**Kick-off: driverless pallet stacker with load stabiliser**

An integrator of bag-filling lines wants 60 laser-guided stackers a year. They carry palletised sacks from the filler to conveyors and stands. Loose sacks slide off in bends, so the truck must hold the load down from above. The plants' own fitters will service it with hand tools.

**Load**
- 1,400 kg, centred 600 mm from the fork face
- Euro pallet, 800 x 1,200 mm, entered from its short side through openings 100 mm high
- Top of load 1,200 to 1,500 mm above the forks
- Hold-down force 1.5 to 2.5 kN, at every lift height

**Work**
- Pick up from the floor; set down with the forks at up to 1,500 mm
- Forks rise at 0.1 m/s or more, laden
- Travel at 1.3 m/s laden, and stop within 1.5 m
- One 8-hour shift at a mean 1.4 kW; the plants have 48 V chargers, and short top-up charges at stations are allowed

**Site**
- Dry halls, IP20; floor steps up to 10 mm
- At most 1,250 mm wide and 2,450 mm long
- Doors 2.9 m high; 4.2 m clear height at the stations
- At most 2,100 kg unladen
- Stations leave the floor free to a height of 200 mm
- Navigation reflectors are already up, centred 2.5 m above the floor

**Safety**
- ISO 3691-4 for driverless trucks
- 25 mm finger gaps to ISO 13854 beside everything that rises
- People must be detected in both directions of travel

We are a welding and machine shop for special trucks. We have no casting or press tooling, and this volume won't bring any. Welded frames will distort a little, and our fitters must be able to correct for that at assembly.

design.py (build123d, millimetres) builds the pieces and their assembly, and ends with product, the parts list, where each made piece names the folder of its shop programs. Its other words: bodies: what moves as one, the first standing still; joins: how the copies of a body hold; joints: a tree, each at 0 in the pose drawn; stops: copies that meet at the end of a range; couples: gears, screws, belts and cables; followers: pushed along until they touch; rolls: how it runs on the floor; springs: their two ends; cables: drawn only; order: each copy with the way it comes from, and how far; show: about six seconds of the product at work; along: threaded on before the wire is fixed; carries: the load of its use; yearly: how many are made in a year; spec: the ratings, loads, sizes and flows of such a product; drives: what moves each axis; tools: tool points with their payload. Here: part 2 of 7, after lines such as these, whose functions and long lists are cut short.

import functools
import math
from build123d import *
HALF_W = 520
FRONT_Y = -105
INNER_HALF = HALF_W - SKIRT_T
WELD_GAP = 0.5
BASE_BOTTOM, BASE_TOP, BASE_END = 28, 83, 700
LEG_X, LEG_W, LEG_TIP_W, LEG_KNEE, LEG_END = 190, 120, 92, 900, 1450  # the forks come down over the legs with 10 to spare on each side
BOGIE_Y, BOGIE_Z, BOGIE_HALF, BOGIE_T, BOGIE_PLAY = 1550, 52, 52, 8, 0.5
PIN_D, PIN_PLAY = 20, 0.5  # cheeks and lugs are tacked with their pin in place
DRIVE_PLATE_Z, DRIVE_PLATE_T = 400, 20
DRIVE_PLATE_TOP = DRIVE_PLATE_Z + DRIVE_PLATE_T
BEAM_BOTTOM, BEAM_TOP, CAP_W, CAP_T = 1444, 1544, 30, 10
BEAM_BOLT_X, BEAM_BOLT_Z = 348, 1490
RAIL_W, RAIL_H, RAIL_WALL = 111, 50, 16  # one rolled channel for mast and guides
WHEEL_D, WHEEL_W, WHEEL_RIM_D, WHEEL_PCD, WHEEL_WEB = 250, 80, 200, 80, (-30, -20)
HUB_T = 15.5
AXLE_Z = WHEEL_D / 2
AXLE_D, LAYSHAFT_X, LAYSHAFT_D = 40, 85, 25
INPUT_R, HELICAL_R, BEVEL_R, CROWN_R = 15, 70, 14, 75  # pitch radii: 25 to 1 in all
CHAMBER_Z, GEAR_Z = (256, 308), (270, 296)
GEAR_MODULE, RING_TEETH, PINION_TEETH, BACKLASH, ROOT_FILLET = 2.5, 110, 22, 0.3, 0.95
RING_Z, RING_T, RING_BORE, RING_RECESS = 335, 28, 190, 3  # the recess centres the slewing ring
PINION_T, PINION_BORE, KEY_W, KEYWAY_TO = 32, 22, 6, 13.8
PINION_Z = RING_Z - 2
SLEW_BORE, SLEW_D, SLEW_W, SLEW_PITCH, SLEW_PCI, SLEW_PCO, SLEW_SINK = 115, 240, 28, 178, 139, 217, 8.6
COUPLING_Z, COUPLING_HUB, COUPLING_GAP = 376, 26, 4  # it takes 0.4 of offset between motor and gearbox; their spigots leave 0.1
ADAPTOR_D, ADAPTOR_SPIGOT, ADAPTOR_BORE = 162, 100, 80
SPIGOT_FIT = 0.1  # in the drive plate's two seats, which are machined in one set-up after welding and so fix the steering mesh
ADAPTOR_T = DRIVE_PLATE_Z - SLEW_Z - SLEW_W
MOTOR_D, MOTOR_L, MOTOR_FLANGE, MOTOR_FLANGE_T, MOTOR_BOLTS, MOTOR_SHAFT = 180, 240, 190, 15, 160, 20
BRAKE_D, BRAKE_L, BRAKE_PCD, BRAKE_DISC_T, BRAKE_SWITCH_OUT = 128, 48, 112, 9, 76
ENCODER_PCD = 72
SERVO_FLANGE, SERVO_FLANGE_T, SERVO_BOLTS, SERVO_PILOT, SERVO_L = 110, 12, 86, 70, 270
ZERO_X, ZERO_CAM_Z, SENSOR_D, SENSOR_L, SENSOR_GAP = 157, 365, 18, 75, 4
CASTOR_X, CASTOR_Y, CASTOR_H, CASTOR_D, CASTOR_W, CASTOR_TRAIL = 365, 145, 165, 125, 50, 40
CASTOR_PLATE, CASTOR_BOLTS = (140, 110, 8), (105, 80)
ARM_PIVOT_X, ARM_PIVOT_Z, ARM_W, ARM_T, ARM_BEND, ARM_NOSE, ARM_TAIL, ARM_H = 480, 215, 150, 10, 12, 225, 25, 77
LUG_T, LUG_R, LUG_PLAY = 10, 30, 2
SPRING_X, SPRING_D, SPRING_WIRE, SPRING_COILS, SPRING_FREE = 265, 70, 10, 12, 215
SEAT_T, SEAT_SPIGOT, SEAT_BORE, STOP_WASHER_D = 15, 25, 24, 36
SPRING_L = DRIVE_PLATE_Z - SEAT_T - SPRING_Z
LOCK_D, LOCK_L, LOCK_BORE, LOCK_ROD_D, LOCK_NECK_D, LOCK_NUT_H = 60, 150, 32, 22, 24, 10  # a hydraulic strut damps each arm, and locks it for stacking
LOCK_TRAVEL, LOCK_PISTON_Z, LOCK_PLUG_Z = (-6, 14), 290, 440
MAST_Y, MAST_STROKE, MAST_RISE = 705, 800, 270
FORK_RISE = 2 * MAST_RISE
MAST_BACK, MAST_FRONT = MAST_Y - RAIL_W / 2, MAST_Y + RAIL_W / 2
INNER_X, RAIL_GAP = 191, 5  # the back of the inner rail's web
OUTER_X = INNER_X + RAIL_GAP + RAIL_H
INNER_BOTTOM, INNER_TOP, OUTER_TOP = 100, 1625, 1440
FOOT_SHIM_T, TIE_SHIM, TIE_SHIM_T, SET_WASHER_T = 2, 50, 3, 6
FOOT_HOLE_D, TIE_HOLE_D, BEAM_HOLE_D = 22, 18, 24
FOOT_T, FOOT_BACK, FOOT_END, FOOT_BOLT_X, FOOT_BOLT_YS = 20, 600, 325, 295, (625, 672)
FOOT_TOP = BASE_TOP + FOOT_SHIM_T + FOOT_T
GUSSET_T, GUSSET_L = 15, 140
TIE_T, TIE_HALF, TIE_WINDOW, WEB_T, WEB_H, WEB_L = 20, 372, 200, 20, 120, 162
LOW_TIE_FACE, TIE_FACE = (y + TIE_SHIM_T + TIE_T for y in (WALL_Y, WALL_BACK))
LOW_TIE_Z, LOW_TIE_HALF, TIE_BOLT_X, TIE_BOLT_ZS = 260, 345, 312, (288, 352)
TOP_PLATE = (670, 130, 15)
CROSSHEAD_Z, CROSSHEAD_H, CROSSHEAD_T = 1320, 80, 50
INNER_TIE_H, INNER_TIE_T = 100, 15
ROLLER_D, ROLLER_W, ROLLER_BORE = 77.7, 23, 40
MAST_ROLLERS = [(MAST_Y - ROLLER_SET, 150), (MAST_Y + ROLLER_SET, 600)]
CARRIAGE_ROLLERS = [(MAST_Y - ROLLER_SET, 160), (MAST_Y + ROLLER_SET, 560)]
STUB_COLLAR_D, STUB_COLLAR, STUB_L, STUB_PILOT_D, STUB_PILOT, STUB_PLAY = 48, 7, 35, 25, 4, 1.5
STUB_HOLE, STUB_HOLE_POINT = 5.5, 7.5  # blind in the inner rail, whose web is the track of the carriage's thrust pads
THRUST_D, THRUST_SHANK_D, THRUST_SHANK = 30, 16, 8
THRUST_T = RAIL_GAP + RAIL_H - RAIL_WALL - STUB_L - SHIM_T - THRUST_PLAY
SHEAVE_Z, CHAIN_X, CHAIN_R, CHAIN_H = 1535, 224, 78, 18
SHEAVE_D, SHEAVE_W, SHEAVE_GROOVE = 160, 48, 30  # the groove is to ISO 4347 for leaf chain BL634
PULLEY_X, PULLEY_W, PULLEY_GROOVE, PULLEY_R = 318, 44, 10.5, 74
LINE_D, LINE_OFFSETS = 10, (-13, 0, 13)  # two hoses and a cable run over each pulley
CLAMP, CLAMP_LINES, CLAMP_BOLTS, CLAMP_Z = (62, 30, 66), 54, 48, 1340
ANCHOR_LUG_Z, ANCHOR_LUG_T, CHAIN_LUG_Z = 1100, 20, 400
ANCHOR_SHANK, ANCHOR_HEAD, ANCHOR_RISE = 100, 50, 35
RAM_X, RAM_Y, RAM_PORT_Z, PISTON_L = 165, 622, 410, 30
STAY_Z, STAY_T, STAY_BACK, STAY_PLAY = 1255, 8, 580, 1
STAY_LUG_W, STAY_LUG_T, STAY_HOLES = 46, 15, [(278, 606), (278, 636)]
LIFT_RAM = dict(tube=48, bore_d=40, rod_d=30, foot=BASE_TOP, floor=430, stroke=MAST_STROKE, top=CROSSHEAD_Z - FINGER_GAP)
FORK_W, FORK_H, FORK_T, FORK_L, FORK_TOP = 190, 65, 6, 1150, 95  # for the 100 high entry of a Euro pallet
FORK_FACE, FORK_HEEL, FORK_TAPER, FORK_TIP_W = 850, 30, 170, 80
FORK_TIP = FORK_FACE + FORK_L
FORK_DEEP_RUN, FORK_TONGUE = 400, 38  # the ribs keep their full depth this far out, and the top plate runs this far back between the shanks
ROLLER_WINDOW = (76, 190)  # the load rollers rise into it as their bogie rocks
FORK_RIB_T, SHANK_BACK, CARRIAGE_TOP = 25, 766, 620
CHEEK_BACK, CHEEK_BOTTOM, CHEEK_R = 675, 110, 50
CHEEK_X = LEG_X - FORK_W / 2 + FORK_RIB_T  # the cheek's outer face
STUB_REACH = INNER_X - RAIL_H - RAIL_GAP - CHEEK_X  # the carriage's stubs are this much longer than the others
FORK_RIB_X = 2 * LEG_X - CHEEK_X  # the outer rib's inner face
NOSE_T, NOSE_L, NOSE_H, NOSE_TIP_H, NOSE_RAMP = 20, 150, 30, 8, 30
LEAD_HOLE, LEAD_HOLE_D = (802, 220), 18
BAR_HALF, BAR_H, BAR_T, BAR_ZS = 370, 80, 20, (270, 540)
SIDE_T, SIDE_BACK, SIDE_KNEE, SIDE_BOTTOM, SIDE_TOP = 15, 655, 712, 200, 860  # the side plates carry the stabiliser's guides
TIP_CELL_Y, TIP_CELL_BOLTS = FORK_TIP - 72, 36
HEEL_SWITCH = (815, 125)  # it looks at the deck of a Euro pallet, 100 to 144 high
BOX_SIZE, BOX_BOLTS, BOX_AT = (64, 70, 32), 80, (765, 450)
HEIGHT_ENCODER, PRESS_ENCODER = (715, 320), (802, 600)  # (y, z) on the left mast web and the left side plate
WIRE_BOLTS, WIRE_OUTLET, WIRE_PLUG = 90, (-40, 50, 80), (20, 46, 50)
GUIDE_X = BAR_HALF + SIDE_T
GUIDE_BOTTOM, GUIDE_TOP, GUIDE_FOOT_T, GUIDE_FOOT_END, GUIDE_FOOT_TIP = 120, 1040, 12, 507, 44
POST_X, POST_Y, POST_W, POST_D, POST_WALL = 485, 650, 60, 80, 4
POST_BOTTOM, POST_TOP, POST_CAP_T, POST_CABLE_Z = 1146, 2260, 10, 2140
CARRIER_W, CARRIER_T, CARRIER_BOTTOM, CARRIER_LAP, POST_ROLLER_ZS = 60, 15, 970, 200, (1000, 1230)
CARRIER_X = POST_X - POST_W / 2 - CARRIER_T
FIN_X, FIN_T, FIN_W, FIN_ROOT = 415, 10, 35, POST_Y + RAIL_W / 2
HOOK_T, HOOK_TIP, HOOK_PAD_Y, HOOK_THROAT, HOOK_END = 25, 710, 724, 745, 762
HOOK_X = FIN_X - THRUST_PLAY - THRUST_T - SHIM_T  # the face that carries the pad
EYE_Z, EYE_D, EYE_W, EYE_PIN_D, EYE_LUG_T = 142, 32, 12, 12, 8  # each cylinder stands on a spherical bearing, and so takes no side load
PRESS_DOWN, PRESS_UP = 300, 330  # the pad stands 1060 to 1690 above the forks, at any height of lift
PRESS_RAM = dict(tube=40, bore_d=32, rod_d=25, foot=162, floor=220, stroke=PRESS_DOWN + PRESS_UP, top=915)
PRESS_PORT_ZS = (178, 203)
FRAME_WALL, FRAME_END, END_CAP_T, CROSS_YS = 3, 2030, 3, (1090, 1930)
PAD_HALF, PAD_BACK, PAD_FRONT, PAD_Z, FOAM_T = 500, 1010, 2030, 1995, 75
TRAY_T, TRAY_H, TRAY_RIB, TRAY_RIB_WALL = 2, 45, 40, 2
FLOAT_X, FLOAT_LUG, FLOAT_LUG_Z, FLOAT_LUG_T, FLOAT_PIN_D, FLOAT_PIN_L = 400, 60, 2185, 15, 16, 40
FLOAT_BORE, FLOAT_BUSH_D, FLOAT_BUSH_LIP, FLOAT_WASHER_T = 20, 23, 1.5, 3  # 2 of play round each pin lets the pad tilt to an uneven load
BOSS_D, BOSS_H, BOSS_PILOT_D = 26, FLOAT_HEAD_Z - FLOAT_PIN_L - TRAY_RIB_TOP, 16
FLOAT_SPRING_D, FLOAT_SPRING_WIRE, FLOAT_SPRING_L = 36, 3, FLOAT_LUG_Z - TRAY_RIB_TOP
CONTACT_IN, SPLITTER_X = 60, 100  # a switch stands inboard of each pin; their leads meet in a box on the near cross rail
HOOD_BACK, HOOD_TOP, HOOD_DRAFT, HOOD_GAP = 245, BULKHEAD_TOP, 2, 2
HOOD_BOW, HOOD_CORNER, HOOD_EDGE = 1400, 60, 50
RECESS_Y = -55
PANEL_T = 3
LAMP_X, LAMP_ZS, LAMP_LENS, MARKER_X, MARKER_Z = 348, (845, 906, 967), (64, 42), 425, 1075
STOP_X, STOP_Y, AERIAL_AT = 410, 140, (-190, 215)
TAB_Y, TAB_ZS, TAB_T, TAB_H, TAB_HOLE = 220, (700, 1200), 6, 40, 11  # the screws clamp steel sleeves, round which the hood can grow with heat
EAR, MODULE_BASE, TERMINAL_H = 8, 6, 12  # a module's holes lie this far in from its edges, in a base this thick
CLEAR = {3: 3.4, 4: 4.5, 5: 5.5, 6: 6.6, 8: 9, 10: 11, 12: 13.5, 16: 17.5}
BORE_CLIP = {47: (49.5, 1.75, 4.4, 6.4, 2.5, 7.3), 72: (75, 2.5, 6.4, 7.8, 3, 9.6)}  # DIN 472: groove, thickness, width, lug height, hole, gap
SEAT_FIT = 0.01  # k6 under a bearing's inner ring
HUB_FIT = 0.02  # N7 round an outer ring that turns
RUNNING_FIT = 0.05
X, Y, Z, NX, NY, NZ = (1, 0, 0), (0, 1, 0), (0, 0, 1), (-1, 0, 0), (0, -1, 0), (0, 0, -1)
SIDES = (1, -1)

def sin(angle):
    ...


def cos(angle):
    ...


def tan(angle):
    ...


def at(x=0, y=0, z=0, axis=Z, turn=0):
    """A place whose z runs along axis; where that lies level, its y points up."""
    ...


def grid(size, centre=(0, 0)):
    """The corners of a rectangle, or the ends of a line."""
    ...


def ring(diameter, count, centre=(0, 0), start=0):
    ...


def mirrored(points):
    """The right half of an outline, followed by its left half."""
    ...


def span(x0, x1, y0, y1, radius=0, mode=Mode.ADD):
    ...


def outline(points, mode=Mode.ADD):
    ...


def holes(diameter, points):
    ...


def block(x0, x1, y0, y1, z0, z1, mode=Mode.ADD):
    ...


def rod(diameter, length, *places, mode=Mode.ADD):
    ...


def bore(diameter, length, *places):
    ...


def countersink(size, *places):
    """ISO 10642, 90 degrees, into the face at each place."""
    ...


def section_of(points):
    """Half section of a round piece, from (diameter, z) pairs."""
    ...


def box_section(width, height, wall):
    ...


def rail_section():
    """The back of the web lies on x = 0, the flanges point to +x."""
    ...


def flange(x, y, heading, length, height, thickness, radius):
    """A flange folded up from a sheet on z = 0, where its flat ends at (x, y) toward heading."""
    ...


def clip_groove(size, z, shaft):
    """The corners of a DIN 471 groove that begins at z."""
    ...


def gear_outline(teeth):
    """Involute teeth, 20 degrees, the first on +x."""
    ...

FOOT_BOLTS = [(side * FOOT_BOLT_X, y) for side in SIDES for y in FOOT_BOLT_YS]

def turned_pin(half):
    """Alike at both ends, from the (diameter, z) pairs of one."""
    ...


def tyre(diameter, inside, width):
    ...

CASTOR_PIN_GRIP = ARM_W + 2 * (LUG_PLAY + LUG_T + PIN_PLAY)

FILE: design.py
def make_castor_lug():
    with BuildPart() as lug:
        with BuildSketch():
            Circle(LUG_R)
            span(0, INNER_HALF - ARM_PIVOT_X, -LUG_R, LUG_R)
            holes(PIN_D, [(0, 0)])
        extrude(amount=LUG_T)
    return lug.part


def make_castor_arm():
    start, flat = ARM_NOSE - ARM_PIVOT_X, ARM_W / 2 - ARM_BEND - ARM_T
    with BuildPart() as arm:
        with BuildSketch():
            span(start, ARM_TAIL, -flat, flat)
            holes(10, grid(CASTOR_BOLTS, (CASTOR_X - ARM_PIVOT_X, 0)))
            holes(SEAT_BORE, [(SPRING_X - ARM_PIVOT_X, 0)])
        extrude(amount=ARM_T)
        for side in SIDES:
            add(flange((start + ARM_TAIL) / 2, side * flat, side * 90, ARM_TAIL - start, ARM_H, ARM_T, ARM_BEND))
        bore(23, ARM_W, at(0, -ARM_W / 2, ARM_PIVOT_Z - CASTOR_H, Y))
    return arm.part


def make_castor_pin():
    d, end = PIN_D - RUNNING_FIT, CASTOR_PIN_GRIP / 2 + 3.3
    return turned_pin([*clip_groove(PIN_D, CASTOR_PIN_GRIP / 2, d), (d, end - 0.5), (d - 1, end), (0, end)])


def make_spring_seat():
    spigot, top = SPRING_D - 2 * SPRING_WIRE - 2, SEAT_T + SEAT_SPIGOT
    with BuildPart() as seat:
        revolve(section_of([(SEAT_BORE, 0), (SPRING_D, 0), (SPRING_D, SEAT_T), (spigot, SEAT_T), (spigot, SEAT_T + 5), (spigot - 6, top), (SEAT_BORE, top)]), Axis.Z)
    return seat.part


def coil(diameter, wire, length):
    with BuildPart() as spring:
        rod(diameter, length)
        bore(diameter - 2 * wire, length)
    return spring.part


def make_castor_spring():  # drawn as the envelope of its coils
    return coil(SPRING_D, SPRING_WIRE, SPRING_L)


def make_castor_plate():
    with BuildPart() as plate:
        with BuildSketch():
            RectangleRounded(*CASTOR_PLATE[:2], 10)
            holes(CLEAR[10], grid(CASTOR_BOLTS))
        extrude(amount=-CASTOR_PLATE[2])
        rod(90, 14, at(axis=NZ))  # upper race
        rod(24, 28, at(axis=NZ))  # king pin
        rod(40, 4, at(z=-28, axis=NZ))
    return plate.part


def make_castor_fork():
    axle, inside = CASTOR_D / 2 - CASTOR_H, CASTOR_W / 2 + 3
    with BuildPart() as fork:
        with BuildSketch(Plane.YZ):
            outline([(-40, -20), (-40, -28), (CASTOR_TRAIL - 14, axle - 14), (CASTOR_TRAIL + 16, axle - 14), (CASTOR_TRAIL + 16, axle + 14), (40, -20)])
        extrude(amount=inside + 6, both=True)
        block(-inside, inside, -60, 80, -CASTOR_H, -27.9, Mode.SUBTRACT)
        rod(90, 6, at(z=-14.1, axis=NZ))  # lower race
        bore(24.1, 30, at(axis=NZ))
        rod(20, 2 * inside + 20, at(-inside - 10, CASTOR_TRAIL, axle, X))
    return fork.part


def make_castor_wheel():
    with BuildPart() as wheel:
        add(tyre(CASTOR_D, 95, CASTOR_W))
        rod(95, CASTOR_W - 20, at(z=10 - CASTOR_W / 2))
        rod(52, CASTOR_W + 5.6, at(z=-CASTOR_W / 2 - 2.8))
        bore(20.1, 2 * CASTOR_W, at(z=-CASTOR_W))
    return wheel.part


def make_castor_lock():
    """Its top face lies on z = 0; valve and reservoir are inside."""
    low, high = LOCK_TRAVEL
    with BuildPart() as body:
        rod(LOCK_D, LOCK_L, at(axis=NZ))
        chamfer(body.edges().filter_by(GeomType.CIRCLE), 1)
        rod(LOCK_NECK_D, LOCK_NECK_L)
        rod(12, LOCK_PLUG_Z + 5 - DRIVE_PLATE_Z)  # angled M12 plug
        bore(LOCK_BORE, PISTON_L + high - low, at(z=LOCK_PISTON_Z + low - DRIVE_PLATE_Z))
        bore(LOCK_ROD_D + 0.1, LOCK_L + LOCK_PISTON_Z - DRIVE_PLATE_Z, at(z=-LOCK_L))
    return body.part


LOCK_NECK_L = DRIVE_PLATE_T + LOCK_NUT_H + 3


def make_castor_lock_plunger():
    length = LOCK_PISTON_Z - CASTOR_H - ARM_T
    with BuildPart() as plunger:
        rod(LOCK_ROD_D, length)
        fillet(plunger.edges().group_by(Axis.Z)[0], 9)
        rod(LOCK_BORE - 0.1, PISTON_L, at(z=length))
    return plunger.part


# Drive unit: drawn about the steering axis, the floor at z = 0, the axle along x
AXLE_BEARINGS = [(4, 20), (122, 20)]  # where each 30208 begins along the axle, and its width
AXLE_SEAL = (-4, 8)
INPUT_TOP = COUPLING_Z - COUPLING_GAP / 2
INPUT_SHOULDER = INPUT_TOP - COUPLING_HUB
COUPLING_SEAT, HUB_SCREW = MOTOR_SHAFT - 0.02, at(0, 18, COUPLING_HUB - 5, NY)


def make_gearbox_housing():
    low, high = CHAMBER_Z
    with BuildPart() as housing:
        with BuildSketch(Plane.XY.offset(low)):
            Circle(60)
            with Locations((LAYSHAFT_X, 0)):
                Circle(HELICAL_R + 12)
            span(0, LAYSHAFT_X, -60, 60)
        extrude(amount=high - low)
        rod(SLEW_D, RING_Z - high, at(z=high))
        rod(RING_BORE - RUNNING_FIT, 6, at(z=RING_Z))
        rod(70, INPUT_SHOULDER - RING_Z - 3, at(z=RING_Z))
        rod(18, ZERO_CAM_Z - high, at(ZERO_X, 0, high))
        rod(190, 100, at(50, 0, AXLE_Z, X))
        rod(104, 55, at(AXLE_SEAL[0], 0, AXLE_Z, X))
        block(50, 135, -45, 45, AXLE_Z, low)
        bore(2 * HELICAL_R + 8, 34, at(LAYSHAFT_X, 0, GEAR_Z[0] - 4))  # oil rooms
        bore(2 * INPUT_R + 10, 34, at(z=GEAR_Z[0] - 4))
        bore(172, 62, at(60, 0, AXLE_Z, X))
        bore(80, 146, at(AXLE_SEAL[0], 0, AXLE_Z, X))
        bore(LAYSHAFT_D + 0.1, 115, at(LAYSHAFT_X, 0, AXLE_Z + CROWN_R))
        bore(35.1, INPUT_TOP, at(z=GEAR_Z[1]))
        bore(8, 22, *(at(x, y, RING_Z, NZ) for x, y in ring(SLEW_PCO, 12, start=15)))
    return housing.part


def make_gearbox_input():
    with BuildPart() as shaft:
        rod(2 * INPUT_R, GEAR_Z[1] - GEAR_Z[0] + 4, at(z=GEAR_Z[0] - 3.9))
        rod(35, INPUT_SHOULDER - GEAR_Z[1], at(z=GEAR_Z[1]))
        rod(COUPLING_SEAT, COUPLING_HUB, at(z=INPUT_SHOULDER))
        block(0, 12.5, -3, 3, INPUT_SHOULDER + 2, INPUT_TOP - 2)  # key
    return shaft.part


def coupling_teeth(play):
    with BuildSketch() as teeth:
        Circle(19.5 + play)
        with PolarLocations(20, 24):
            Rectangle(4 + 2 * play, 2.6 + 2 * play)
    return teeth.sketch


def make_coupling_hub():  # its crowned teeth are drawn straight
    with BuildPart() as hub:
        rod(36, COUPLING_HUB)
        extrude(coupling_teeth(0), amount=8)
        bore(MOTOR_SHAFT, COUPLING_HUB)
        block(0, 12.8, -3, 3, 0, COUPLING_HUB, Mode.SUBTRACT)
        bore(5, 18, HUB_SCREW)
    return hub.part


def make_coupling_sleeve():
    with BuildPart() as sleeve:
        rod(52, 40, at(z=-20))
        bore(38, 40, at(z=-20))
        for way in (Z, NZ):
            extrude(at(axis=way) * Pos(0, 0, COUPLING_GAP / 2 - 0.1) * coupling_teeth(0.1), amount=20, mode=Mode.SUBTRACT)
    return sleeve.part


def make_gearbox_layshaft():
    heel = AXLE_Z + CROWN_R
    with BuildPart() as shaft:
        revolve(section_of([(0, heel - 20), (2 * BEVEL_R * (1 - 20 / CROWN_R), heel - 20), (2 * BEVEL_R, heel), (LAYSHAFT_D, heel), (LAYSHAFT_D, GEAR_Z[0]), (2 * HELICAL_R - 0.6, GEAR_Z[0]),
                            (2 * HELICAL_R - 0.6, GEAR_Z[1]), (LAYSHAFT_D, GEAR_Z[1]), (LAYSHAFT_D, heel + 114.9), (0, heel + 114.9)]), Axis.Z)
    return shaft.part


def make_gearbox_axle():
    face, toe = LAYSHAFT_X + BEVEL_R + 0.3, CROWN_R - 20
    end = sum(AXLE_BEARINGS[1]) - 1
    with BuildPart() as axle:
        revolve(section_of([(0, WHEEL_WEB[0]), (50, WHEEL_WEB[0]), (50, WHEEL_WEB[1]), (110, WHEEL_WEB[1]), (110, WHEEL_WEB[1] + HUB_T), (AXLE_D, WHEEL_WEB[1] + HUB_T), (AXLE_D, face + 6), (2 * toe, face + 6),
                            (2 * toe, face - 20 * BEVEL_R / CROWN_R), (2 * CROWN_R, face), (2 * CROWN_R, face + 18), (52, face + 18), (52, AXLE_BEARINGS[1][0] - 0.1),
                            (AXLE_D, AXLE_BEARINGS[1][0] - 0.1), (AXLE_D, end), (0, end)]), Axis.Z)
        bore(12, HUB_T, *(at(x, y, WHEEL_WEB[1]) for x, y in ring(WHEEL_PCD, 5)))
    return axle.part


def make_axle_bearing():  # taper roller bearing 30208, both rings as one
    return coil(80, (80 - AXLE_D - 0.06) / 2, AXLE_BEARINGS[0][1])


def make_axle_seal():
    with BuildPart() as seal:
        revolve(section_of([(AXLE_D + 0.06, 0), (80, 0), (80, AXLE_SEAL[1]), (72, AXLE_SEAL[1]), (72, 3), (48, 3), (AXLE_D + 0.06, 6)]), Axis.Z)
    return seal.part


def make_drive_tyre():
    return tyre(WHEEL_D, WHEEL_RIM_D, WHEEL_W)


def make_drive_rim():
    with BuildPart() as rim:
        rod(WHEEL_RIM_D, WHEEL_W, at(z=-WHEEL_W / 2))
        bore(WHEEL_RIM_D - 20, WHEEL_W, at(z=WHEEL_WEB[1]), at(z=WHEEL_WEB[0], axis=NZ))
        bore(50.1, WHEEL_W, at(z=-WHEEL_W / 2))
        bore(CLEAR[12], WHEEL_W, *(at(x, y, -WHEEL_W / 2) for x, y in ring(WHEEL_PCD, 5)))
    return rim.part


RING_SEAT = SLEW_D + RUNNING_FIT
RING_INSIDE = [(RING_BORE + 2, 0), (RING_BORE, 1), (RING_BORE, RING_T - RING_RECESS), (RING_SEAT, RING_T - RING_RECESS), (RING_SEAT, RING_T - 0.5), (RING_SEAT + 1, RING_T)]


def make_ring_gear():
    with BuildPart() as gear:
        extrude(gear_outline(RING_TEETH), amount=RING_T, dir=Z)
        revolve(section_of([(0, 0), *RING_INSIDE, (0, RING_T)]), Axis.Z, mode=Mode.SUBTRACT)
        bore(CLEAR[8], RING_T, *(at(x, y) for x, y in ring(SLEW_PCO, 12, start=15)))
    return gear.part


def make_steering_pinion():
    with BuildPart() as pinion:
        extrude(gear_outline(PINION_TEETH), amount=PINION_T, dir=Z)
        revolve(section_of([(0, 0), (PINION_BORE, 0), (PINION_BORE, PINION_T - 0.5), (PINION_BORE + 1, PINION_T), (0, PINION_T)]), Axis.Z, mode=Mode.SUBTRACT)
        block(0, KEYWAY_TO, -KEY_W / 2, KEY_W / 2, 0, PINION_T, Mode.SUBTRACT)  # DIN 6885
    return pinion.part


def make_slewing_outer_ring():
    gap, middle = SLEW_PITCH + 0.5, SLEW_W / 2
    with BuildPart() as outer:
        revolve(section_of([(gap, 0), (SLEW_D, 0), (SLEW_D, SLEW_W), (gap, SLEW_W), (gap, middle + 8), (gap + 16, middle), (gap, middle - 8)]), Axis.Z)
        bore(CLEAR[8], SLEW_W, *(at(x, y) for x, y in ring(SLEW_PCO, 12, start=15)))
        bore(14, SLEW_SINK, *(at(x, y, SLEW_W, NZ) for x, y in ring(SLEW_PCO, 12, start=15)))
    return outer.part


def make_slewing_inner_ring():
    gap, middle = SLEW_PITCH - 0.5, SLEW_W / 2
    with BuildPart() as inner:
        revolve(section_of([(SLEW_BORE, 0), (gap, 0), (gap, middle - 8), (SLEW_PITCH + 0.3, middle - 8), (SLEW_PITCH + 16.3, middle), (SLEW_PITCH + 0.3, middle + 8), (gap, middle + 8),
                            (gap, SLEW_W), (SLEW_BORE, SLEW_W)]), Axis.Z)
        bore(8, SLEW_W, *(at(x, y) for x, y in ring(SLEW_PCI, 12)))
    return inner.part


def make_motor_adaptor():
    low, spigot, top = SLEW_BORE - RUNNING_FIT, ADAPTOR_SPIGOT - SPIGOT_FIT, ADAPTOR_T + DRIVE_PLATE_T - 1
    with BuildPart() as adaptor:
        revolve(section_of([(ADAPTOR_BORE, -6), (low - 2, -6), (low, -5), (low, 0), (ADAPTOR_D, 0), (ADAPTOR_D, ADAPTOR_T), (spigot, ADAPTOR_T), (spigot, top - 1),
                            (spigot - 2, top), (ADAPTOR_BORE + 2, top), (ADAPTOR_BORE, top - 1)]), Axis.Z)
        bore(CLEAR[8], ADAPTOR_T, *(at(x, y) for x, y in ring(SLEW_PCI, 12)))
    return adaptor.part


MOTOR_POSTS = [(-30, -MOTOR_D / 2 - 22, 190), (0, -MOTOR_D / 2 - 22, 190), (30, -MOTOR_D / 2 - 22, 190)]


def make_traction_stator():
    with BuildPart() as stator:
        with BuildSketch():
            RectangleRounded(MOTOR_FLANGE, MOTOR_FLANGE, 15)
            holes(CLEAR[10], grid((MOTOR_BOLTS, MOTOR_BOLTS)))
        extrude(amount=MOTOR_FLANGE_T)
        rod(MOTOR_D - 14, MOTOR_L)
        rod(MOTOR_D, 8, *(at(z=z) for z in range(40, MOTOR_L, 24)))  # cooling ribs
        rod(ADAPTOR_BORE - RUNNING_FIT, 8, at(axis=NZ))
        block(-48, 48, -MOTOR_D / 2 - 34, -70, 150, 180)  # terminal board
        rod(10, 10, *(at(*post, NZ) for post in MOTOR_POSTS))
        bore(130, MOTOR_L - 50, at(z=25))
        add(Pos(0, 0, 55) * coil(131, 20, 130))  # stator core
        bore(25.06, MOTOR_L + 8, at(z=-8))
        bore(6, 16, *(at(x, y, MOTOR_L, NZ) for x, y in ring(BRAKE_PCD, 3, start=90)))
    return stator.part


def make_traction_rotor():
    tip, top = INPUT_TOP + COUPLING_GAP - DRIVE_PLATE_TOP, MOTOR_L + BRAKE_L + 22
    with BuildPart() as rotor:
        revolve(section_of([(0, tip), (COUPLING_SEAT, tip), (COUPLING_SEAT, tip + COUPLING_HUB), (25, tip + COUPLING_HUB), (25, 25.1), (36, 25.1), (36, 55), (90, 55), (90, 185), (36, 185), (36, MOTOR_L - 25.1),
                            (25, MOTOR_L - 25.1), (25, MOTOR_L), (MOTOR_SHAFT, MOTOR_L), (MOTOR_SHAFT, MOTOR_L + BRAKE_L - 2), (12, MOTOR_L + BRAKE_L - 2), (12, top), (0, top)]), Axis.Z)
        block(0, 12.5, -3, 3, tip + 2, tip + COUPLING_HUB - 2)  # keys
        block(0, 12.5, -3, 3, MOTOR_L + 2, MOTOR_L + 20)
    return rotor.part


def make_brake_body():
    screws = ring(BRAKE_PCD, 3, start=90)
    with BuildPart() as brake:
        rod(BRAKE_D, BRAKE_L - BRAKE_DISC_T - 0.2, at(z=BRAKE_DISC_T + 0.2))
        chamfer(brake.edges().group_by(Axis.Z)[-1], 1.5)
        rod(10, BRAKE_L - 2, *(at(x, y) for x, y in screws))
        block(-10, 10, -BRAKE_SWITCH_OUT, 10 - BRAKE_D / 2, BRAKE_DISC_T + 3, BRAKE_L - 12)  # release switch
        bore(35, BRAKE_L)
        bore(6.4, BRAKE_L, *(at(x, y) for x, y in screws))
        bore(4, 12, *(at(x, y, BRAKE_L, NZ) for x, y in ring(ENCODER_PCD, 2, start=90)))
    return brake.part


def make_brake_disc():
    with BuildPart() as disc:
        rod(100, BRAKE_DISC_T, at(z=0.1))
        rod(34, 20, at(z=0.1))
        bore(MOTOR_SHAFT, 21)
        block(0, 12.8, -3, 3, 0, 21, Mode.SUBTRACT)
    return disc.part


def make_wheel_encoder():
    with BuildPart() as encoder:
        with BuildSketch():
            SlotOverall(ENCODER_PCD + 14, 24)
            holes(CLEAR[4], ring(ENCODER_PCD, 2))
        extrude(amount=3)
        rod(58, 34)
        rod(14, 42, at(z=22, axis=Y))  # M12 socket
        bore(12.4, 26)
    return encoder.part


def make_steering_motor():
    nose = PINION_Z + PINION_T + 4 - DRIVE_PLATE_TOP
    with BuildPart() as motor:
        with BuildSketch():
            RectangleRounded(SERVO_FLANGE, SERVO_FLANGE, 10)
            holes(CLEAR[8], grid((SERVO_BOLTS, SERVO_BOLTS)))
        extrude(amount=SERVO_FLANGE_T)
        rod(90, 110)  # planetary head
        with BuildSketch(Plane.XY.offset(110)):
            RectangleRounded(70, 70, 10)
        extrude(amount=SERVO_L - 140)
        rod(62, 30, at(z=SERVO_L - 30))  # absolute encoder
        rod(20, 50, at(z=215, axis=NY))
        rod(14, 50, at(z=255, axis=NY))
        rod(SERVO_PILOT - SPIGOT_FIT, 15, at(axis=NZ))
        rod(56, -nose, at(axis=NZ))
        bore(30.06, 20 - nose, at(z=nose))
        bore(70, 20, at(z=20))
    return motor.part


def make_steering_shaft():
    foot = PINION_Z - DRIVE_PLATE_TOP
    with BuildPart() as shaft:
        revolve(section_of([(0, foot + 0.5), (PINION_BORE - 0.02, foot + 0.5), (PINION_BORE - 0.02, foot + PINION_T), (30, foot + PINION_T), (30, 20.1), (68, 20.1), (68, 39.9), (0, 39.9)]), Axis.Z)
        block(0, KEYWAY_TO - 0.3, -KEY_W / 2, KEY_W / 2, foot + 2, foot + PINION_T - 2)
        bore(8, 24, at(z=foot))
    return shaft.part


def make_proximity_switch():
    with BuildPart() as switch:
        rod(SENSOR_D, SENSOR_L)
        rod(12, SENSOR_L + 12)  # M12 plug
    return switch.part


# Outer mast: a weldment bolted to the base, the rear wall and the portal beam
def make_outer_rail():
    with BuildPart() as rail:
        extrude(rail_section(), amount=OUTER_TOP - FOOT_TOP)
    return rail.part


def foot_plan():
    with BuildSketch() as plan:
        outline([(OUTER_X - RAIL_H, FOOT_BACK), (FOOT_END, FOOT_BACK), (FOOT_END, BASE_END), (OUTER_X + 10, MAST_FRONT), (OUTER_X - RAIL_H, MAST_FRONT)])
        holes(FOOT_HOLE_D, FOOT_BOLTS[:2])
    return plan.sketch


def make_mast_foot():
    with BuildPart() as foot:
        extrude(foot_plan(), amount=FOOT_T)
    return foot.part


def make_foot_gusset():
    """Stands on the rail's back between the foot and the lower web, and leads the mast's moment to the foot bolts."""
    with BuildPart() as gusset:
        with BuildSketch():
            span(0, GUSSET_L, 0, LOW_TIE_Z - FOOT_TOP)
        extrude(amount=GUSSET_T)
    return gusset.part


def make_foot_shim():
    """Slides in past the slackened bolts."""
    with BuildPart() as shim:
        with BuildSketch():
            add(foot_plan())
            for y in FOOT_BOLT_YS:
                span(FOOT_BOLT_X, FOOT_END, y - FOOT_HOLE_D / 2, y + FOOT_HOLE_D / 2, mode=Mode.SUBTRACT)
        extrude(amount=FOOT_SHIM_T)
    return shim.part


def make_tie_shim():
    """Slides in past its slackened bolt."""
    with BuildPart() as shim:
        with BuildSketch():
            RectangleRounded(TIE_SHIM, TIE_SHIM, 4)
            holes(17, [(0, 0)])
            span(-8.5, 8.5, -TIE_SHIM, 0, mode=Mode.SUBTRACT)
        extrude(amount=TIE_SHIM_T)
    return shim.part


def make_mast_web():
    with BuildPart() as web:
        with BuildSketch():
            span(0, WEB_L, -WEB_H / 2, WEB_H / 2)
            holes(6, grid((0, WIRE_BOLTS), (HEIGHT_ENCODER[0] - LOW_TIE_FACE, 0)))
        extrude(amount=WEB_T)
    return web.part


def make_lower_tie():
    with BuildPart() as tie:
        with BuildSketch():
            span(-LOW_TIE_HALF, LOW_TIE_HALF, 0, WEB_H, 10)
            holes(TIE_HOLE_D, [(side * TIE_BOLT_X, z - LOW_TIE_Z) for side in SIDES for z in TIE_BOLT_ZS])
        extrude(amount=TIE_T)
    return tie.part


def make_upper_tie():
    foot = OUTER_TOP - WEB_H - 10
    with BuildPart() as tie:
        with BuildSketch() as face:
            outline(mirrored([(TIE_HALF, BEAM_TOP), (TIE_HALF, foot), (TIE_WINDOW, foot), (TIE_WINDOW, BEAM_BOTTOM)]))
            fillet(face.vertices(), 15)
            holes(16, grid((2 * BEAM_BOLT_X, 0), (0, BEAM_BOLT_Z)))
            holes(6, [(x, CLAMP_Z) for x in CLAMP_HOLE_XS])
        extrude(amount=TIE_T)
    return tie.part


ANCHOR_Y = MAST_Y - CHAIN_R
CLAMP_HOLE_XS = [side * PULLEY_X + end * CLAMP_BOLTS / 2 for side in SIDES for end in SIDES]


def make_anchor_lug():
    with BuildPart() as lug:
        with BuildSketch() as plan:
            span(-26, 26, -26, MAST_BACK - ANCHOR_Y)
            fillet(plan.vertices().group_by(Axis.Y)[0], 15)
            holes(CLEAR[16], [(0, 0)])
        extrude(amount=ANCHOR_LUG_T)
    return lug.part


def make_stay_lug():
    with BuildPart() as lug:
        with BuildSketch():
            span(OUTER_X, OUTER_X + STAY_LUG_W, STAY_BACK + 10, MAST_Y + 20, 5)
            holes(8, STAY_HOLES)
        extrude(amount=STAY_LUG_T)
    return lug.part


def make_cylinder_stay():
    """Steadies the top of a lift cylinder; its mouth passes the cylinder's rod."""
    waist, mouth, front = ANCHOR_Y - 20, RAM_Y + 18, MAST_BACK - 2
    with BuildPart() as stay:
        with BuildSketch() as plan:
            outline([(RAM_X - 36, STAY_BACK), (OUTER_X + STAY_LUG_W, STAY_BACK), (OUTER_X + STAY_LUG_W, front), (OUTER_X + 14, front), (OUTER_X + 14, waist), (RAM_X + 36, waist),
                     (RAM_X + 36, mouth), (RAM_X - 36, mouth)])
            fillet(plan.vertices(), 6)
            with Locations(Location((RAM_X, RAM_Y), 90)):
                Circle((LIFT_RAM["tube"] + STAY_PLAY) / 2, mode=Mode.SUBTRACT)
            fillet([v for v in plan.vertices() if abs(v.Y - mouth) < 0.1 and abs(v.X - RAM_X) < 20], 1)
            holes(CLEAR[8] + 1, STAY_HOLES)
        extrude(amount=STAY_T)
    return stay.part


def make_line_clamp():  # both halves as one
    width, height, depth = CLAMP
    with BuildPart() as clamp:
        with BuildSketch():
            RectangleRounded(width, height, 5)
            holes(CLEAR[6], grid((CLAMP_BOLTS, 0)))
        extrude(amount=depth)
        bore(LINE_D, height, *(at(x, -height / 2, CLAMP_LINES, Y) for x in LINE_OFFSETS))
    return clamp.part


# Inner mast
STUB_HOLES = [at(z=z - INNER_BOTTOM, axis=X) for _, z in MAST_ROLLERS]
SHEAVE_HOLE = at(z=SHEAVE_Z - INNER_BOTTOM, axis=X)

def make_inner_rail():
    with BuildPart() as rail:
        extrude(rail_section(), amount=INNER_TOP - INNER_BOTTOM)
        bore(STUB_PILOT_D, RAIL_WALL, SHEAVE_HOLE)
        bore(STUB_PILOT_D, STUB_HOLE, *STUB_HOLES)
        with Locations(*(place * Pos(0, 0, STUB_HOLE) for place in STUB_HOLES)):
            Cone(STUB_PILOT_D / 2, 0, STUB_HOLE_POINT, align=(Align.CENTER, Align.CENTER, Align.MIN), mode=Mode.SUBTRACT)
    return rail.part


def make_inner_tie():
    with BuildPart() as tie:
        with BuildSketch():
            Rectangle(INNER_TIE_H, INNER_TIE_T)
        extrude(amount=2 * (INNER_X - RAIL_H))
    return tie.part


def make_crosshead():
    with BuildPart() as head:
        with BuildSketch():
            Rectangle(CROSSHEAD_T, CROSSHEAD_H)
        extrude(amount=2 * INNER_X)
        bore(CLEAR[12], CROSSHEAD_H, *(at(RAM_Y - MAST_BACK + CROSSHEAD_T / 2, -CROSSHEAD_H / 2, INNER_X + side * RAM_X, Y) for side in SIDES))
    return head.part


def make_mast_top_plate():
    with BuildPart() as plate:
        with BuildSketch():
            RectangleRounded(*TOP_PLATE[:2], 20)
        extrude(amount=TOP_PLATE[2])
    return plate.part


def make_roller_stub(reach=0):
    """reach lengthens the collar."""
    seat, pilot, collar, end = ROLLER_BORE + SEAT_FIT, STUB_PILOT_D - STUB_PLAY, STUB_COLLAR + reach, STUB_L + reach
    with BuildPart() as stub:
        revolve(section_of([(0, -STUB_PILOT), (pilot - 1, -STUB_PILOT), (pilot, 0.5 - STUB_PILOT), (pilot, 0), (STUB_COLLAR_D, 0), (STUB_COLLAR_D, collar), (seat, collar),
                            *clip_groove(ROLLER_BORE, collar + ROLLER_W, seat), (seat, end - 1), (seat - 2, end), (THRUST_SHANK_D, end),
                            (THRUST_SHANK_D, end - THRUST_SHANK - 2), (0, end - THRUST_SHANK - 2)]), Axis.Z)
    return stub.part


def make_carriage_stub():
    return make_roller_stub(STUB_REACH)


def make_thrust_pad():
    """The rail's web or fin shuts it in."""
    shank = THRUST_SHANK_D + 0.08
    with BuildPart() as pad:
        revolve(section_of([(0, -THRUST_SHANK), (shank - 2, -THRUST_SHANK), (shank, 1 - THRUST_SHANK), (shank, 0), (THRUST_D, 0), (THRUST_D, THRUST_T - 1), (THRUST_D - 2, THRUST_T), (0, THRUST_T)]), Axis.Z)
    return pad.part


SHEAVE_SEAT = CHAIN_X - 17 - INNER_X  # along the stub, where its two 6207 bearings begin
PULLEY_SEAT = PULLEY_X - 7 - INNER_X


def make_sheave_stub():
    big, small, pilot = 35 + SEAT_FIT, PIN_D + SEAT_FIT, STUB_PILOT_D - 0.2
    step, end = SHEAVE_SEAT + 39, PULLEY_SEAT + 18
    with BuildPart() as stub:
        revolve(section_of([(0, 1 - RAIL_WALL), (pilot - 1, 1 - RAIL_WALL), (pilot, 1.5 - RAIL_WALL), (pilot, 0), (46, 0), (46, SHEAVE_SEAT), (big, SHEAVE_SEAT),
                            *clip_groove(35, SHEAVE_SEAT + 34, big), (big, step - 1), (big - 2, step), (26, step), (26, PULLEY_SEAT), (small, PULLEY_SEAT),
                            *clip_groove(PIN_D, PULLEY_SEAT + 14, small), (small, end - 0.5), (small - 1, end), (0, end)]), Axis.Z)
    return stub.part


def grooved_rim(width, groove, tread, middles=(0,)):
    """The rim of a sheave, from one face across its grooves to the other."""
    grooves = [(d, z + end * groove / 2) for z in middles for d, end in ((SHEAVE_D, -1), (tread, -1), (tread, 1), (SHEAVE_D, 1))]
    return [(SHEAVE_D - 2, -width / 2), (SHEAVE_D, 1 - width / 2), *grooves, (SHEAVE_D, width / 2 - 1), (SHEAVE_D - 2, width / 2)]


def bearing_seat(size, seat, width, face):
    """From the lead-in at the face, past a DIN 472 groove, to the shoulder."""
    groove, thickness = BORE_CLIP[size][:2]
    lip = width / 2 + thickness + (0.1 if thickness < 2 else 0.15)
    return [(seat + 2, face), (seat, face - 1), (seat, lip), (groove, lip), (groove, width / 2), (seat, width / 2), (seat, -width / 2)]


def make_chain_sheave():
    with BuildPart() as sheave:
        revolve(section_of([(62, -SHEAVE_W / 2), *grooved_rim(SHEAVE_W, SHEAVE_GROOVE, 2 * CHAIN_R - CHAIN_H), *bearing_seat(72, 72 - HUB_FIT, 34, SHEAVE_W / 2), (62, -17)]), Axis.Z)
    return sheave.part


def make_cable_pulley():
    with BuildPart() as pulley:
        revolve(section_of([(40, -PULLEY_W / 2), *grooved_rim(PULLEY_W, PULLEY_GROOVE, 2 * PULLEY_R - LINE_D, LINE_OFFSETS), *bearing_seat(47, 46.92, 14, PULLEY_W / 2), (40, -7)]), Axis.Z)
    return pulley.part


def make_chain_anchor():
    with BuildPart() as anchor:
        rod(16, ANCHOR_SHANK, at(axis=NZ))
        block(-14, 14, -10, 10, 0, ANCHOR_HEAD)
        fillet(anchor.edges().filter_by(Axis.X).group_by(Axis.Z)[-1], 9)
        for x in (-7.5, 2.5):  # slots for the chain's leaves
            block(x, x + 5, -10, 10, ANCHOR_HEAD - 24, ANCHOR_HEAD, Mode.SUBTRACT)
        rod(8, 31, at(-15.5, 0, ANCHOR_HEAD - 11, X))
    return anchor.part


def ram_barrel(ports, tube, bore_d, rod_d, foot, floor, stroke, top):
    """Its ports point to +x: the lowest holds the burst valve, and a second feeds the rod's side through a pipe."""
    with BuildPart() as barrel:
        rod(tube, top - foot)
        chamfer(barrel.edges().filter_by(GeomType.CIRCLE), 1)
        rod(20, tube / 2 + 12, *(at(z=port - foot, axis=X) for port in ports))
        for port in ports[1:]:
            rod(8, top - port - 40, at(tube / 2 + 5, 0, port - foot))
            block(0, tube / 2 + 10, -6, 6, top - foot - 46, top - foot - 34)
        bore(bore_d, stroke + PISTON_L, at(z=floor - foot))
        bore(rod_d + 0.1, top - floor, at(z=floor - foot))
    return barrel.part


def ram_rod(bore_d, rod_d, length, thread):
    with BuildPart() as plunger:
        rod(bore_d - 0.1, PISTON_L)
        rod(rod_d, length)
        bore(thread, 28, at(z=length, axis=NZ))
    return plunger.part


LIFT_ROD_L = CROSSHEAD_Z - LIFT_RAM["floor"]
PRESS_ROD_L = POST_TOP - POST_CAP_T - FORK_RISE - PRESS_DOWN - PRESS_RAM["floor"]


def make_lift_ram_barrel():
    with BuildPart() as barrel:
        add(ram_barrel([RAM_PORT_Z], **LIFT_RAM))
        bore(LIFT_RAM["bore_d"], RAM_PORT_Z - BASE_TOP - 60, at(z=40))  # a hollow stand
        bore(12, 28)
    return barrel.part


def make_lift_ram_rod():
    return ram_rod(LIFT_RAM["bore_d"], LIFT_RAM["rod_d"], LIFT_ROD_L, 12)


def make_press_ram_barrel():  # the spherical bearing is drawn as one with its eye
    eye = EYE_Z - PRESS_RAM["foot"]
    with BuildPart() as barrel:
        add(ram_barrel(PRESS_PORT_ZS, **PRESS_RAM))
        with BuildSketch(Plane.YZ):
            with Locations((0, eye)):
                Circle(EYE_D / 2)
            span(-EYE_D / 2, EYE_D / 2, eye, 0)
        extrude(amount=EYE_W / 2 - 1.5, both=True)
        rod(EYE_PIN_D + 4, EYE_W, at(-EYE_W / 2, 0, eye, X))
        bore(EYE_PIN_D + RUNNING_FIT, EYE_W, at(-EYE_W / 2, 0, eye, X))
    return barrel.part


def make_press_ram_rod():
    return ram_rod(PRESS_RAM["bore_d"], PRESS_RAM["rod_d"], PRESS_ROD_L, 10)


def make_wire_encoder():
    along, top, out = WIRE_OUTLET
    with BuildPart() as encoder:
        with BuildSketch():
            RectangleRounded(70, WIRE_BOLTS + 20, 6)
            holes(CLEAR[6], WIRE_SCREWS)
        extrude(amount=MODULE_BASE)
        rod(70, out + 10)  # drum and spring
        block(along - 8, -10, 10, 34, out - 10, out + 10)
        rod(12, 20, at(along, top - 20, out, Y))  # wire outlet
        rod(14, 30, at(*WIRE_PLUG, NY))
    return encoder.part


WIRE_SCREWS = grid((0, WIRE_BOLTS))


# Carriage and forks: drawn with the forks down
def fork_profile(back):
    """A fork's rib and shank from the side; back is the rear edge of the shank's upper part."""
    bottom, end = FORK_TOP - FORK_H, FORK_TIP - FORK_TAPER
    rear = [(back, CARRIAGE_TOP), (back, CHEEK_BOTTOM), (SHANK_BACK, CHEEK_BOTTOM)] if back < SHANK_BACK else [(back, CARRIAGE_TOP)]
    radii = {(FORK_FACE, FORK_TOP): FORK_HEEL, (SHANK_BACK, CHEEK_BOTTOM): CHEEK_R, (SHANK_BACK, bottom): 20}
    with BuildSketch() as side:
        outline([*rear, (SHANK_BACK, bottom), (FORK_FACE + FORK_DEEP_RUN, bottom), (end, FORK_TOP - FORK_T - NOSE_H), (end, FORK_TOP), (FORK_FACE, FORK_TOP), (FORK_FACE, CARRIAGE_TOP)])
        for corner, radius in radii.items():
            for vertex in [v for v in side.vertices() if math.dist((v.X, v.Y), corner) < 1]:
                fillet(vertex, radius)
        for z in BAR_ZS:
            span(FORK_FACE - BAR_T, FORK_FACE, z - WELD_GAP, z + BAR_H + WELD_GAP, mode=Mode.SUBTRACT)
    return side.sketch


def make_carriage_cheek():
    with BuildPart() as cheek:
        with BuildSketch():
            add(fork_profile(CHEEK_BACK))
            holes(STUB_PILOT_D, CARRIAGE_ROLLERS)
        extrude(amount=FORK_RIB_T)
    return cheek.part


def make_fork_rib():
    with BuildPart() as rib:
        with BuildSketch():
            add(fork_profile(SHANK_BACK))
            holes(4, grid((0, 44), HEEL_SWITCH))
            holes(LEAD_HOLE_D, [LEAD_HOLE])
        extrude(amount=FORK_RIB_T)
    return rib.part


def make_heel_tube():
    with BuildPart() as tube:
        extrude(box_section(POST_W, POST_D, POST_WALL), amount=FORK_RIB_X - CHEEK_X)
    return tube.part


def make_fork_nose():
    with BuildPart() as nose:
        with BuildSketch():
            outline([(0, 0), (NOSE_L, 0), (NOSE_L, -NOSE_TIP_H), (NOSE_L - NOSE_RAMP, NOSE_TIP_H - NOSE_H), (0, -NOSE_H)])
        extrude(amount=NOSE_T)
    return nose.part


def make_carriage_bar():
    with BuildPart() as bar:
        with BuildSketch():
            Rectangle(BAR_T, BAR_H)
        extrude(amount=2 * BAR_HALF)
        bore(6, BAR_T, *(at(-BAR_T / 2, 0, BAR_HALF + x, X) for x in CLAMP_HOLE_XS))
    return bar.part


def make_carriage_side():
    with BuildPart() as side:
        with BuildSketch() as face:
            outline([(SIDE_BACK, SIDE_BOTTOM), (SIDE_KNEE, SIDE_BOTTOM), (FORK_FACE, BAR_ZS[0] - 10), (FORK_FACE, CARRIAGE_TOP + 40), (SIDE_KNEE, SIDE_TOP), (SIDE_BACK, SIDE_TOP)])
            fillet(face.vertices(), 10)
            holes(5, grid((BOX_BOLTS, 0), BOX_AT))
            holes(6, grid((0, WIRE_BOLTS), PRESS_ENCODER))
        extrude(amount=SIDE_T)
    return side.part


def make_guide_rail():
    with BuildPart() as rail:
        extrude(rail_section(), amount=GUIDE_TOP - GUIDE_BOTTOM)
    return rail.part


def make_guide_fin():
    with BuildPart() as fin:
        with BuildSketch():
            Rectangle(FIN_T, FIN_W)
        extrude(amount=GUIDE_TOP - GUIDE_BOTTOM)
    return fin.part


def make_guide_foot():
    """Closes the guide rail, and carries the stabiliser's cylinder."""
    side = [(GUIDE_X - POST_X, RAIL_W / 2), (GUIDE_X + RAIL_H - POST_X, RAIL_W / 2), (GUIDE_FOOT_END - POST_X, GUIDE_FOOT_TIP / 2)]
    with BuildPart() as foot:
        with BuildSketch() as plan:
            outline([*side, *((x, -y) for x, y in reversed(side))])
            fillet(plan.vertices().group_by(Axis.X)[-1], 5)
        extrude(amount=GUIDE_FOOT_T)
    return foot.part


def make_cylinder_lug():
    with BuildPart() as lug:
        with BuildSketch():
            Circle(EYE_D / 2)
            span(-EYE_D / 2, EYE_D / 2, GUIDE_BOTTOM - EYE_Z, 0)
            holes(EYE_PIN_D + 0.5, [(0, 0)])
        extrude(amount=EYE_LUG_T)
    return lug.part


def make_chain_lug():
    with BuildPart() as lug:
        with BuildSketch():
            span(CHEEK_X - CHAIN_X, FORK_RIB_X - CHAIN_X, MAST_FRONT + 4 - MAST_Y - CHAIN_R, FORK_FACE - 8 - MAST_Y - CHAIN_R)
            holes(CLEAR[16], [(0, 0)])
        extrude(amount=ANCHOR_LUG_T)
    return lug.part


def make_fork_blade():
    """The top plate, welded flush between the ribs. It lies on its top face; y runs from the fork's face to its tip."""
    half, end = LEG_X - CHEEK_X, FORK_L - FORK_TAPER
    with BuildPart() as blade:
        with BuildSketch() as plan:
            outline(mirrored([(half, -FORK_TONGUE), (half, end), (FORK_W / 2, end), (FORK_TIP_W / 2, FORK_L)]))
            fillet(plan.vertices().group_by(Axis.Y)[-1], 30)
            with Locations((0, BOGIE_Y - FORK_FACE)):
                RectangleRounded(*ROLLER_WINDOW, 20, mode=Mode.SUBTRACT)
        extrude(amount=FORK_T)
        screws = [at(x, y) for x, y in grid((TIP_CELL_BOLTS, 0), (0, TIP_CELL_Y - FORK_FACE))]
        bore(CLEAR[5], FORK_T, *screws)
        countersink(5, *screws)
    return blade.part


def make_tip_photocell():
    with BuildPart() as cell:
        with BuildSketch():
            RectangleRounded(TIP_CELL_BOLTS + 14, 36, 4)
        extrude(amount=-18)
        rod(12, 56, at(0, -30, -10, Y))  # plug and lens
        bore(5, 14, *(at(x, y, 0, NZ) for x, y in grid((TIP_CELL_BOLTS, 0))))
    return cell.part


def make_heel_switch():
    with BuildPart() as switch:
        with BuildSketch():
            RectangleRounded(28, 58, 3)
            holes(CLEAR[4], grid((0, 44)))
        extrude(amount=18)
        rod(12, 18, at(z=9, axis=X))
        rod(10, 22, at(z=9, axis=NX))
    return switch.part


def make_junction_box():
    width, height, depth = BOX_SIZE
    with BuildPart() as box:
        with BuildSketch():
            RectangleRounded(BOX_BOLTS + 14, 24, 5)
            holes(CLEAR[5], grid((BOX_BOLTS, 0)))
        extrude(amount=4)
        with BuildSketch():
            RectangleRounded(width, height, 6)
        extrude(amount=depth)
    return box.part


# Load stabiliser
def make_stabiliser_post():
    with BuildPart() as post:
        extrude(box_section(POST_W, POST_D, POST_WALL), amount=POST_TOP - POST_CAP_T - POST_BOTTOM)
    return post.part


def make_roller_carrier():
    with BuildPart() as bar:
        with BuildSketch():
            Rectangle(CARRIER_T, CARRIER_W)
        extrude(amount=POST_BOTTOM + CARRIER_LAP - CARRIER_BOTTOM)
        bore(STUB_PILOT_D, CARRIER_T, *(at(-CARRIER_T / 2, 0, z - CARRIER_BOTTOM, X) for z in POST_ROLLER_ZS))
    return bar.part


def make_guide_hook():
    start, finger = POST_Y + CARRIER_W / 2, HOOK_X - CARRIER_T
    with BuildPart() as hook:
        with BuildSketch() as plan:
            outline([(CARRIER_X, start), (CARRIER_X + CARRIER_T, start), (CARRIER_X + CARRIER_T, HOOK_END), (finger, HOOK_END), (finger, HOOK_TIP), (HOOK_X, HOOK_TIP),
                     (HOOK_X, HOOK_THROAT), (CARRIER_X, HOOK_THROAT)])
            fillet([v for v in plan.vertices() if v.Y > HOOK_PAD_Y], 5)
        extrude(amount=HOOK_T)
        bore(THRUST_SHANK_D, CARRIER_T, at(finger, HOOK_PAD_Y, HOOK_T / 2, X))
    return hook.part


def make_post_cap():
    with BuildPart() as cap:
        with BuildSketch():
            RectangleRounded(POST_W, POST_D, 2 * POST_WALL)
            holes(CLEAR[10], [(0, 0)])
        extrude(amount=POST_CAP_T)
        countersink(10, at(z=POST_CAP_T, axis=NZ))
    return cap.part


def frame_tube(length):
    with BuildPart() as tube:
        extrude(box_section(POST_W, POST_D, FRAME_WALL), amount=length)
        bore(6, FRAME_WALL, at(0, -POST_D / 2, length / 2, Y))  # vent
    return tube.part


def make_stabiliser_arm():
    return frame_tube(FRAME_END - END_CAP_T - POST_Y - POST_D / 2)


def make_cross_rail():
    half = POST_X - POST_W / 2
    with BuildPart() as rail:
        add(frame_tube(2 * half))
        bore(5, FRAME_WALL, *(at(-POST_W / 2, 0, half + x, X) for x, _ in grid((BOX_BOLTS, 0), (SPLITTER_X, 0))))
    return rail.part


def make_arm_cap():
    with BuildPart() as cap:
        with BuildSketch():
            RectangleRounded(POST_W, POST_D, 2 * FRAME_WALL)
        extrude(amount=END_CAP_T)
    return cap.part


def make_float_lug():
    with BuildPart() as lug:
        with BuildSketch() as plan:
            span(-CONTACT_IN - FLOAT_LUG / 2, FLOAT_LUG / 2, -FLOAT_LUG / 2, FLOAT_LUG / 2)
            fillet(plan.vertices().group_by(Axis.Y)[-1], 15)
            holes(FLOAT_BUSH_D, [(0, 0)])
            holes(SENSOR_D + 0.5, [(-CONTACT_IN, 0)])
        extrude(amount=FLOAT_LUG_T)
    return lug.part


def make_pad_tray():
    half_x, half_y = PAD_HALF - 2 * TRAY_T, (PAD_FRONT - PAD_BACK) / 2 - 2 * TRAY_T
    relief = 2 * TRAY_T
    with BuildPart() as tray:
        with BuildSketch():
            Rectangle(2 * half_x, 2 * half_y)
            with Locations(*grid((2 * half_x, 2 * half_y))):
                Rectangle(2 * relief, 2 * relief, mode=Mode.SUBTRACT)
        extrude(amount=TRAY_T)
        for side in SIDES:
            add(flange(side * half_x, 0, 90 - side * 90, 2 * (half_y - relief), TRAY_H, TRAY_T, TRAY_T))
            add(flange(0, side * half_y, side * 90, 2 * (half_x - relief), TRAY_H, TRAY_T, TRAY_T))
    return tray.part


def make_tray_rib():
    with BuildPart() as rib:
        extrude(box_section(TRAY_RIB, TRAY_RIB, TRAY_RIB_WALL), amount=2 * (PAD_HALF - 20))
        bore(BOSS_PILOT_D, TRAY_RIB_WALL, *(at(0, TRAY_RIB / 2, PAD_HALF - 20 + side * FLOAT_X, NY) for side in SIDES))
    return rib.part


def make_float_boss():
    pilot = BOSS_PILOT_D - 0.1
    with BuildPart() as boss:
        revolve(section_of([(12, -TRAY_RIB_WALL), (pilot - 1, -TRAY_RIB_WALL), (pilot, 0.5 - TRAY_RIB_WALL), (pilot, 0), (BOSS_D, 0), (BOSS_D, BOSS_H - 1), (BOSS_D - 2, BOSS_H), (12, BOSS_H)]), Axis.Z)
    return boss.part


def make_float_spring():  # drawn as the envelope of its coils
    return coil(FLOAT_SPRING_D, FLOAT_SPRING_WIRE, FLOAT_SPRING_L)


def make_float_pin():  # ISO 7379 shoulder screw
    head = FLOAT_PIN_L
    with BuildPart() as pin:
        revolve(section_of([(0, -18), (9.9, -18), (12, -16.95), (12, -4), (9.57, -4), (9.57, 0), (FLOAT_PIN_D - 0.96, 0), (FLOAT_PIN_D, 0.48), (FLOAT_PIN_D, head - 2), (0.94 * FLOAT_PIN_D, head - 2),
                            (0.94 * FLOAT_PIN_D, head), (24, head), (24, head + 9.04), (22.08, head + 10), (0, head + 10)]), Axis.Z)
        hex_socket(8, head + 10, 6.6)
    return pin.part


def make_pad_foam():
    with BuildPart() as foam:
        with BuildSketch():
            Rectangle(2 * PAD_HALF, FOAM_T)
        extrude(amount=PAD_FRONT - PAD_BACK)
    return foam.part


def hood_side(y, half=HALF_W):
    return half - (HOOD_BACK - y) * tan(HOOD_DRAFT)


def trapezoid(rows, radius):
    with BuildSketch() as shape:
        outline(mirrored(rows))
        fillet(shape.vertices(), radius)
    return shape.sketch


def on_bow(x, z):
    """A place on the hood's bowed front, looking out."""
    angle = math.degrees(math.asin(x / HOOD_BOW))
    return at(x, FRONT_Y + HOOD_BOW * (1 - cos(angle)), z, (sin(angle), -cos(angle), 0))


def on_top(x, y):
    """A place on the hood's sloping top, looking up."""
    return Location((x, y, HOOD_TOP - (HOOD_BACK - y) * tan(HOOD_DRAFT)), (HOOD_DRAFT, 0, 0))


def on_side(side, z):
    """The place of a screw in the hood's side, looking out."""
    return at(side * hood_side(TAB_Y), TAB_Y, z, (side * cos(HOOD_DRAFT), -sin(HOOD_DRAFT), 0))


def on_panel(x, z):
    return at(x, RECESS_Y - PANEL_T, z, NY)


LAMP_PLACES = [on_bow(side * LAMP_X, z) for z in LAMP_ZS for side in SIDES]
MARKER_PLACES = [on_bow(side * MARKER_X, MARKER_Z) for side in SIDES]
STOP_PLACES = [on_top(side * STOP_X, STOP_Y) for side in SIDES]
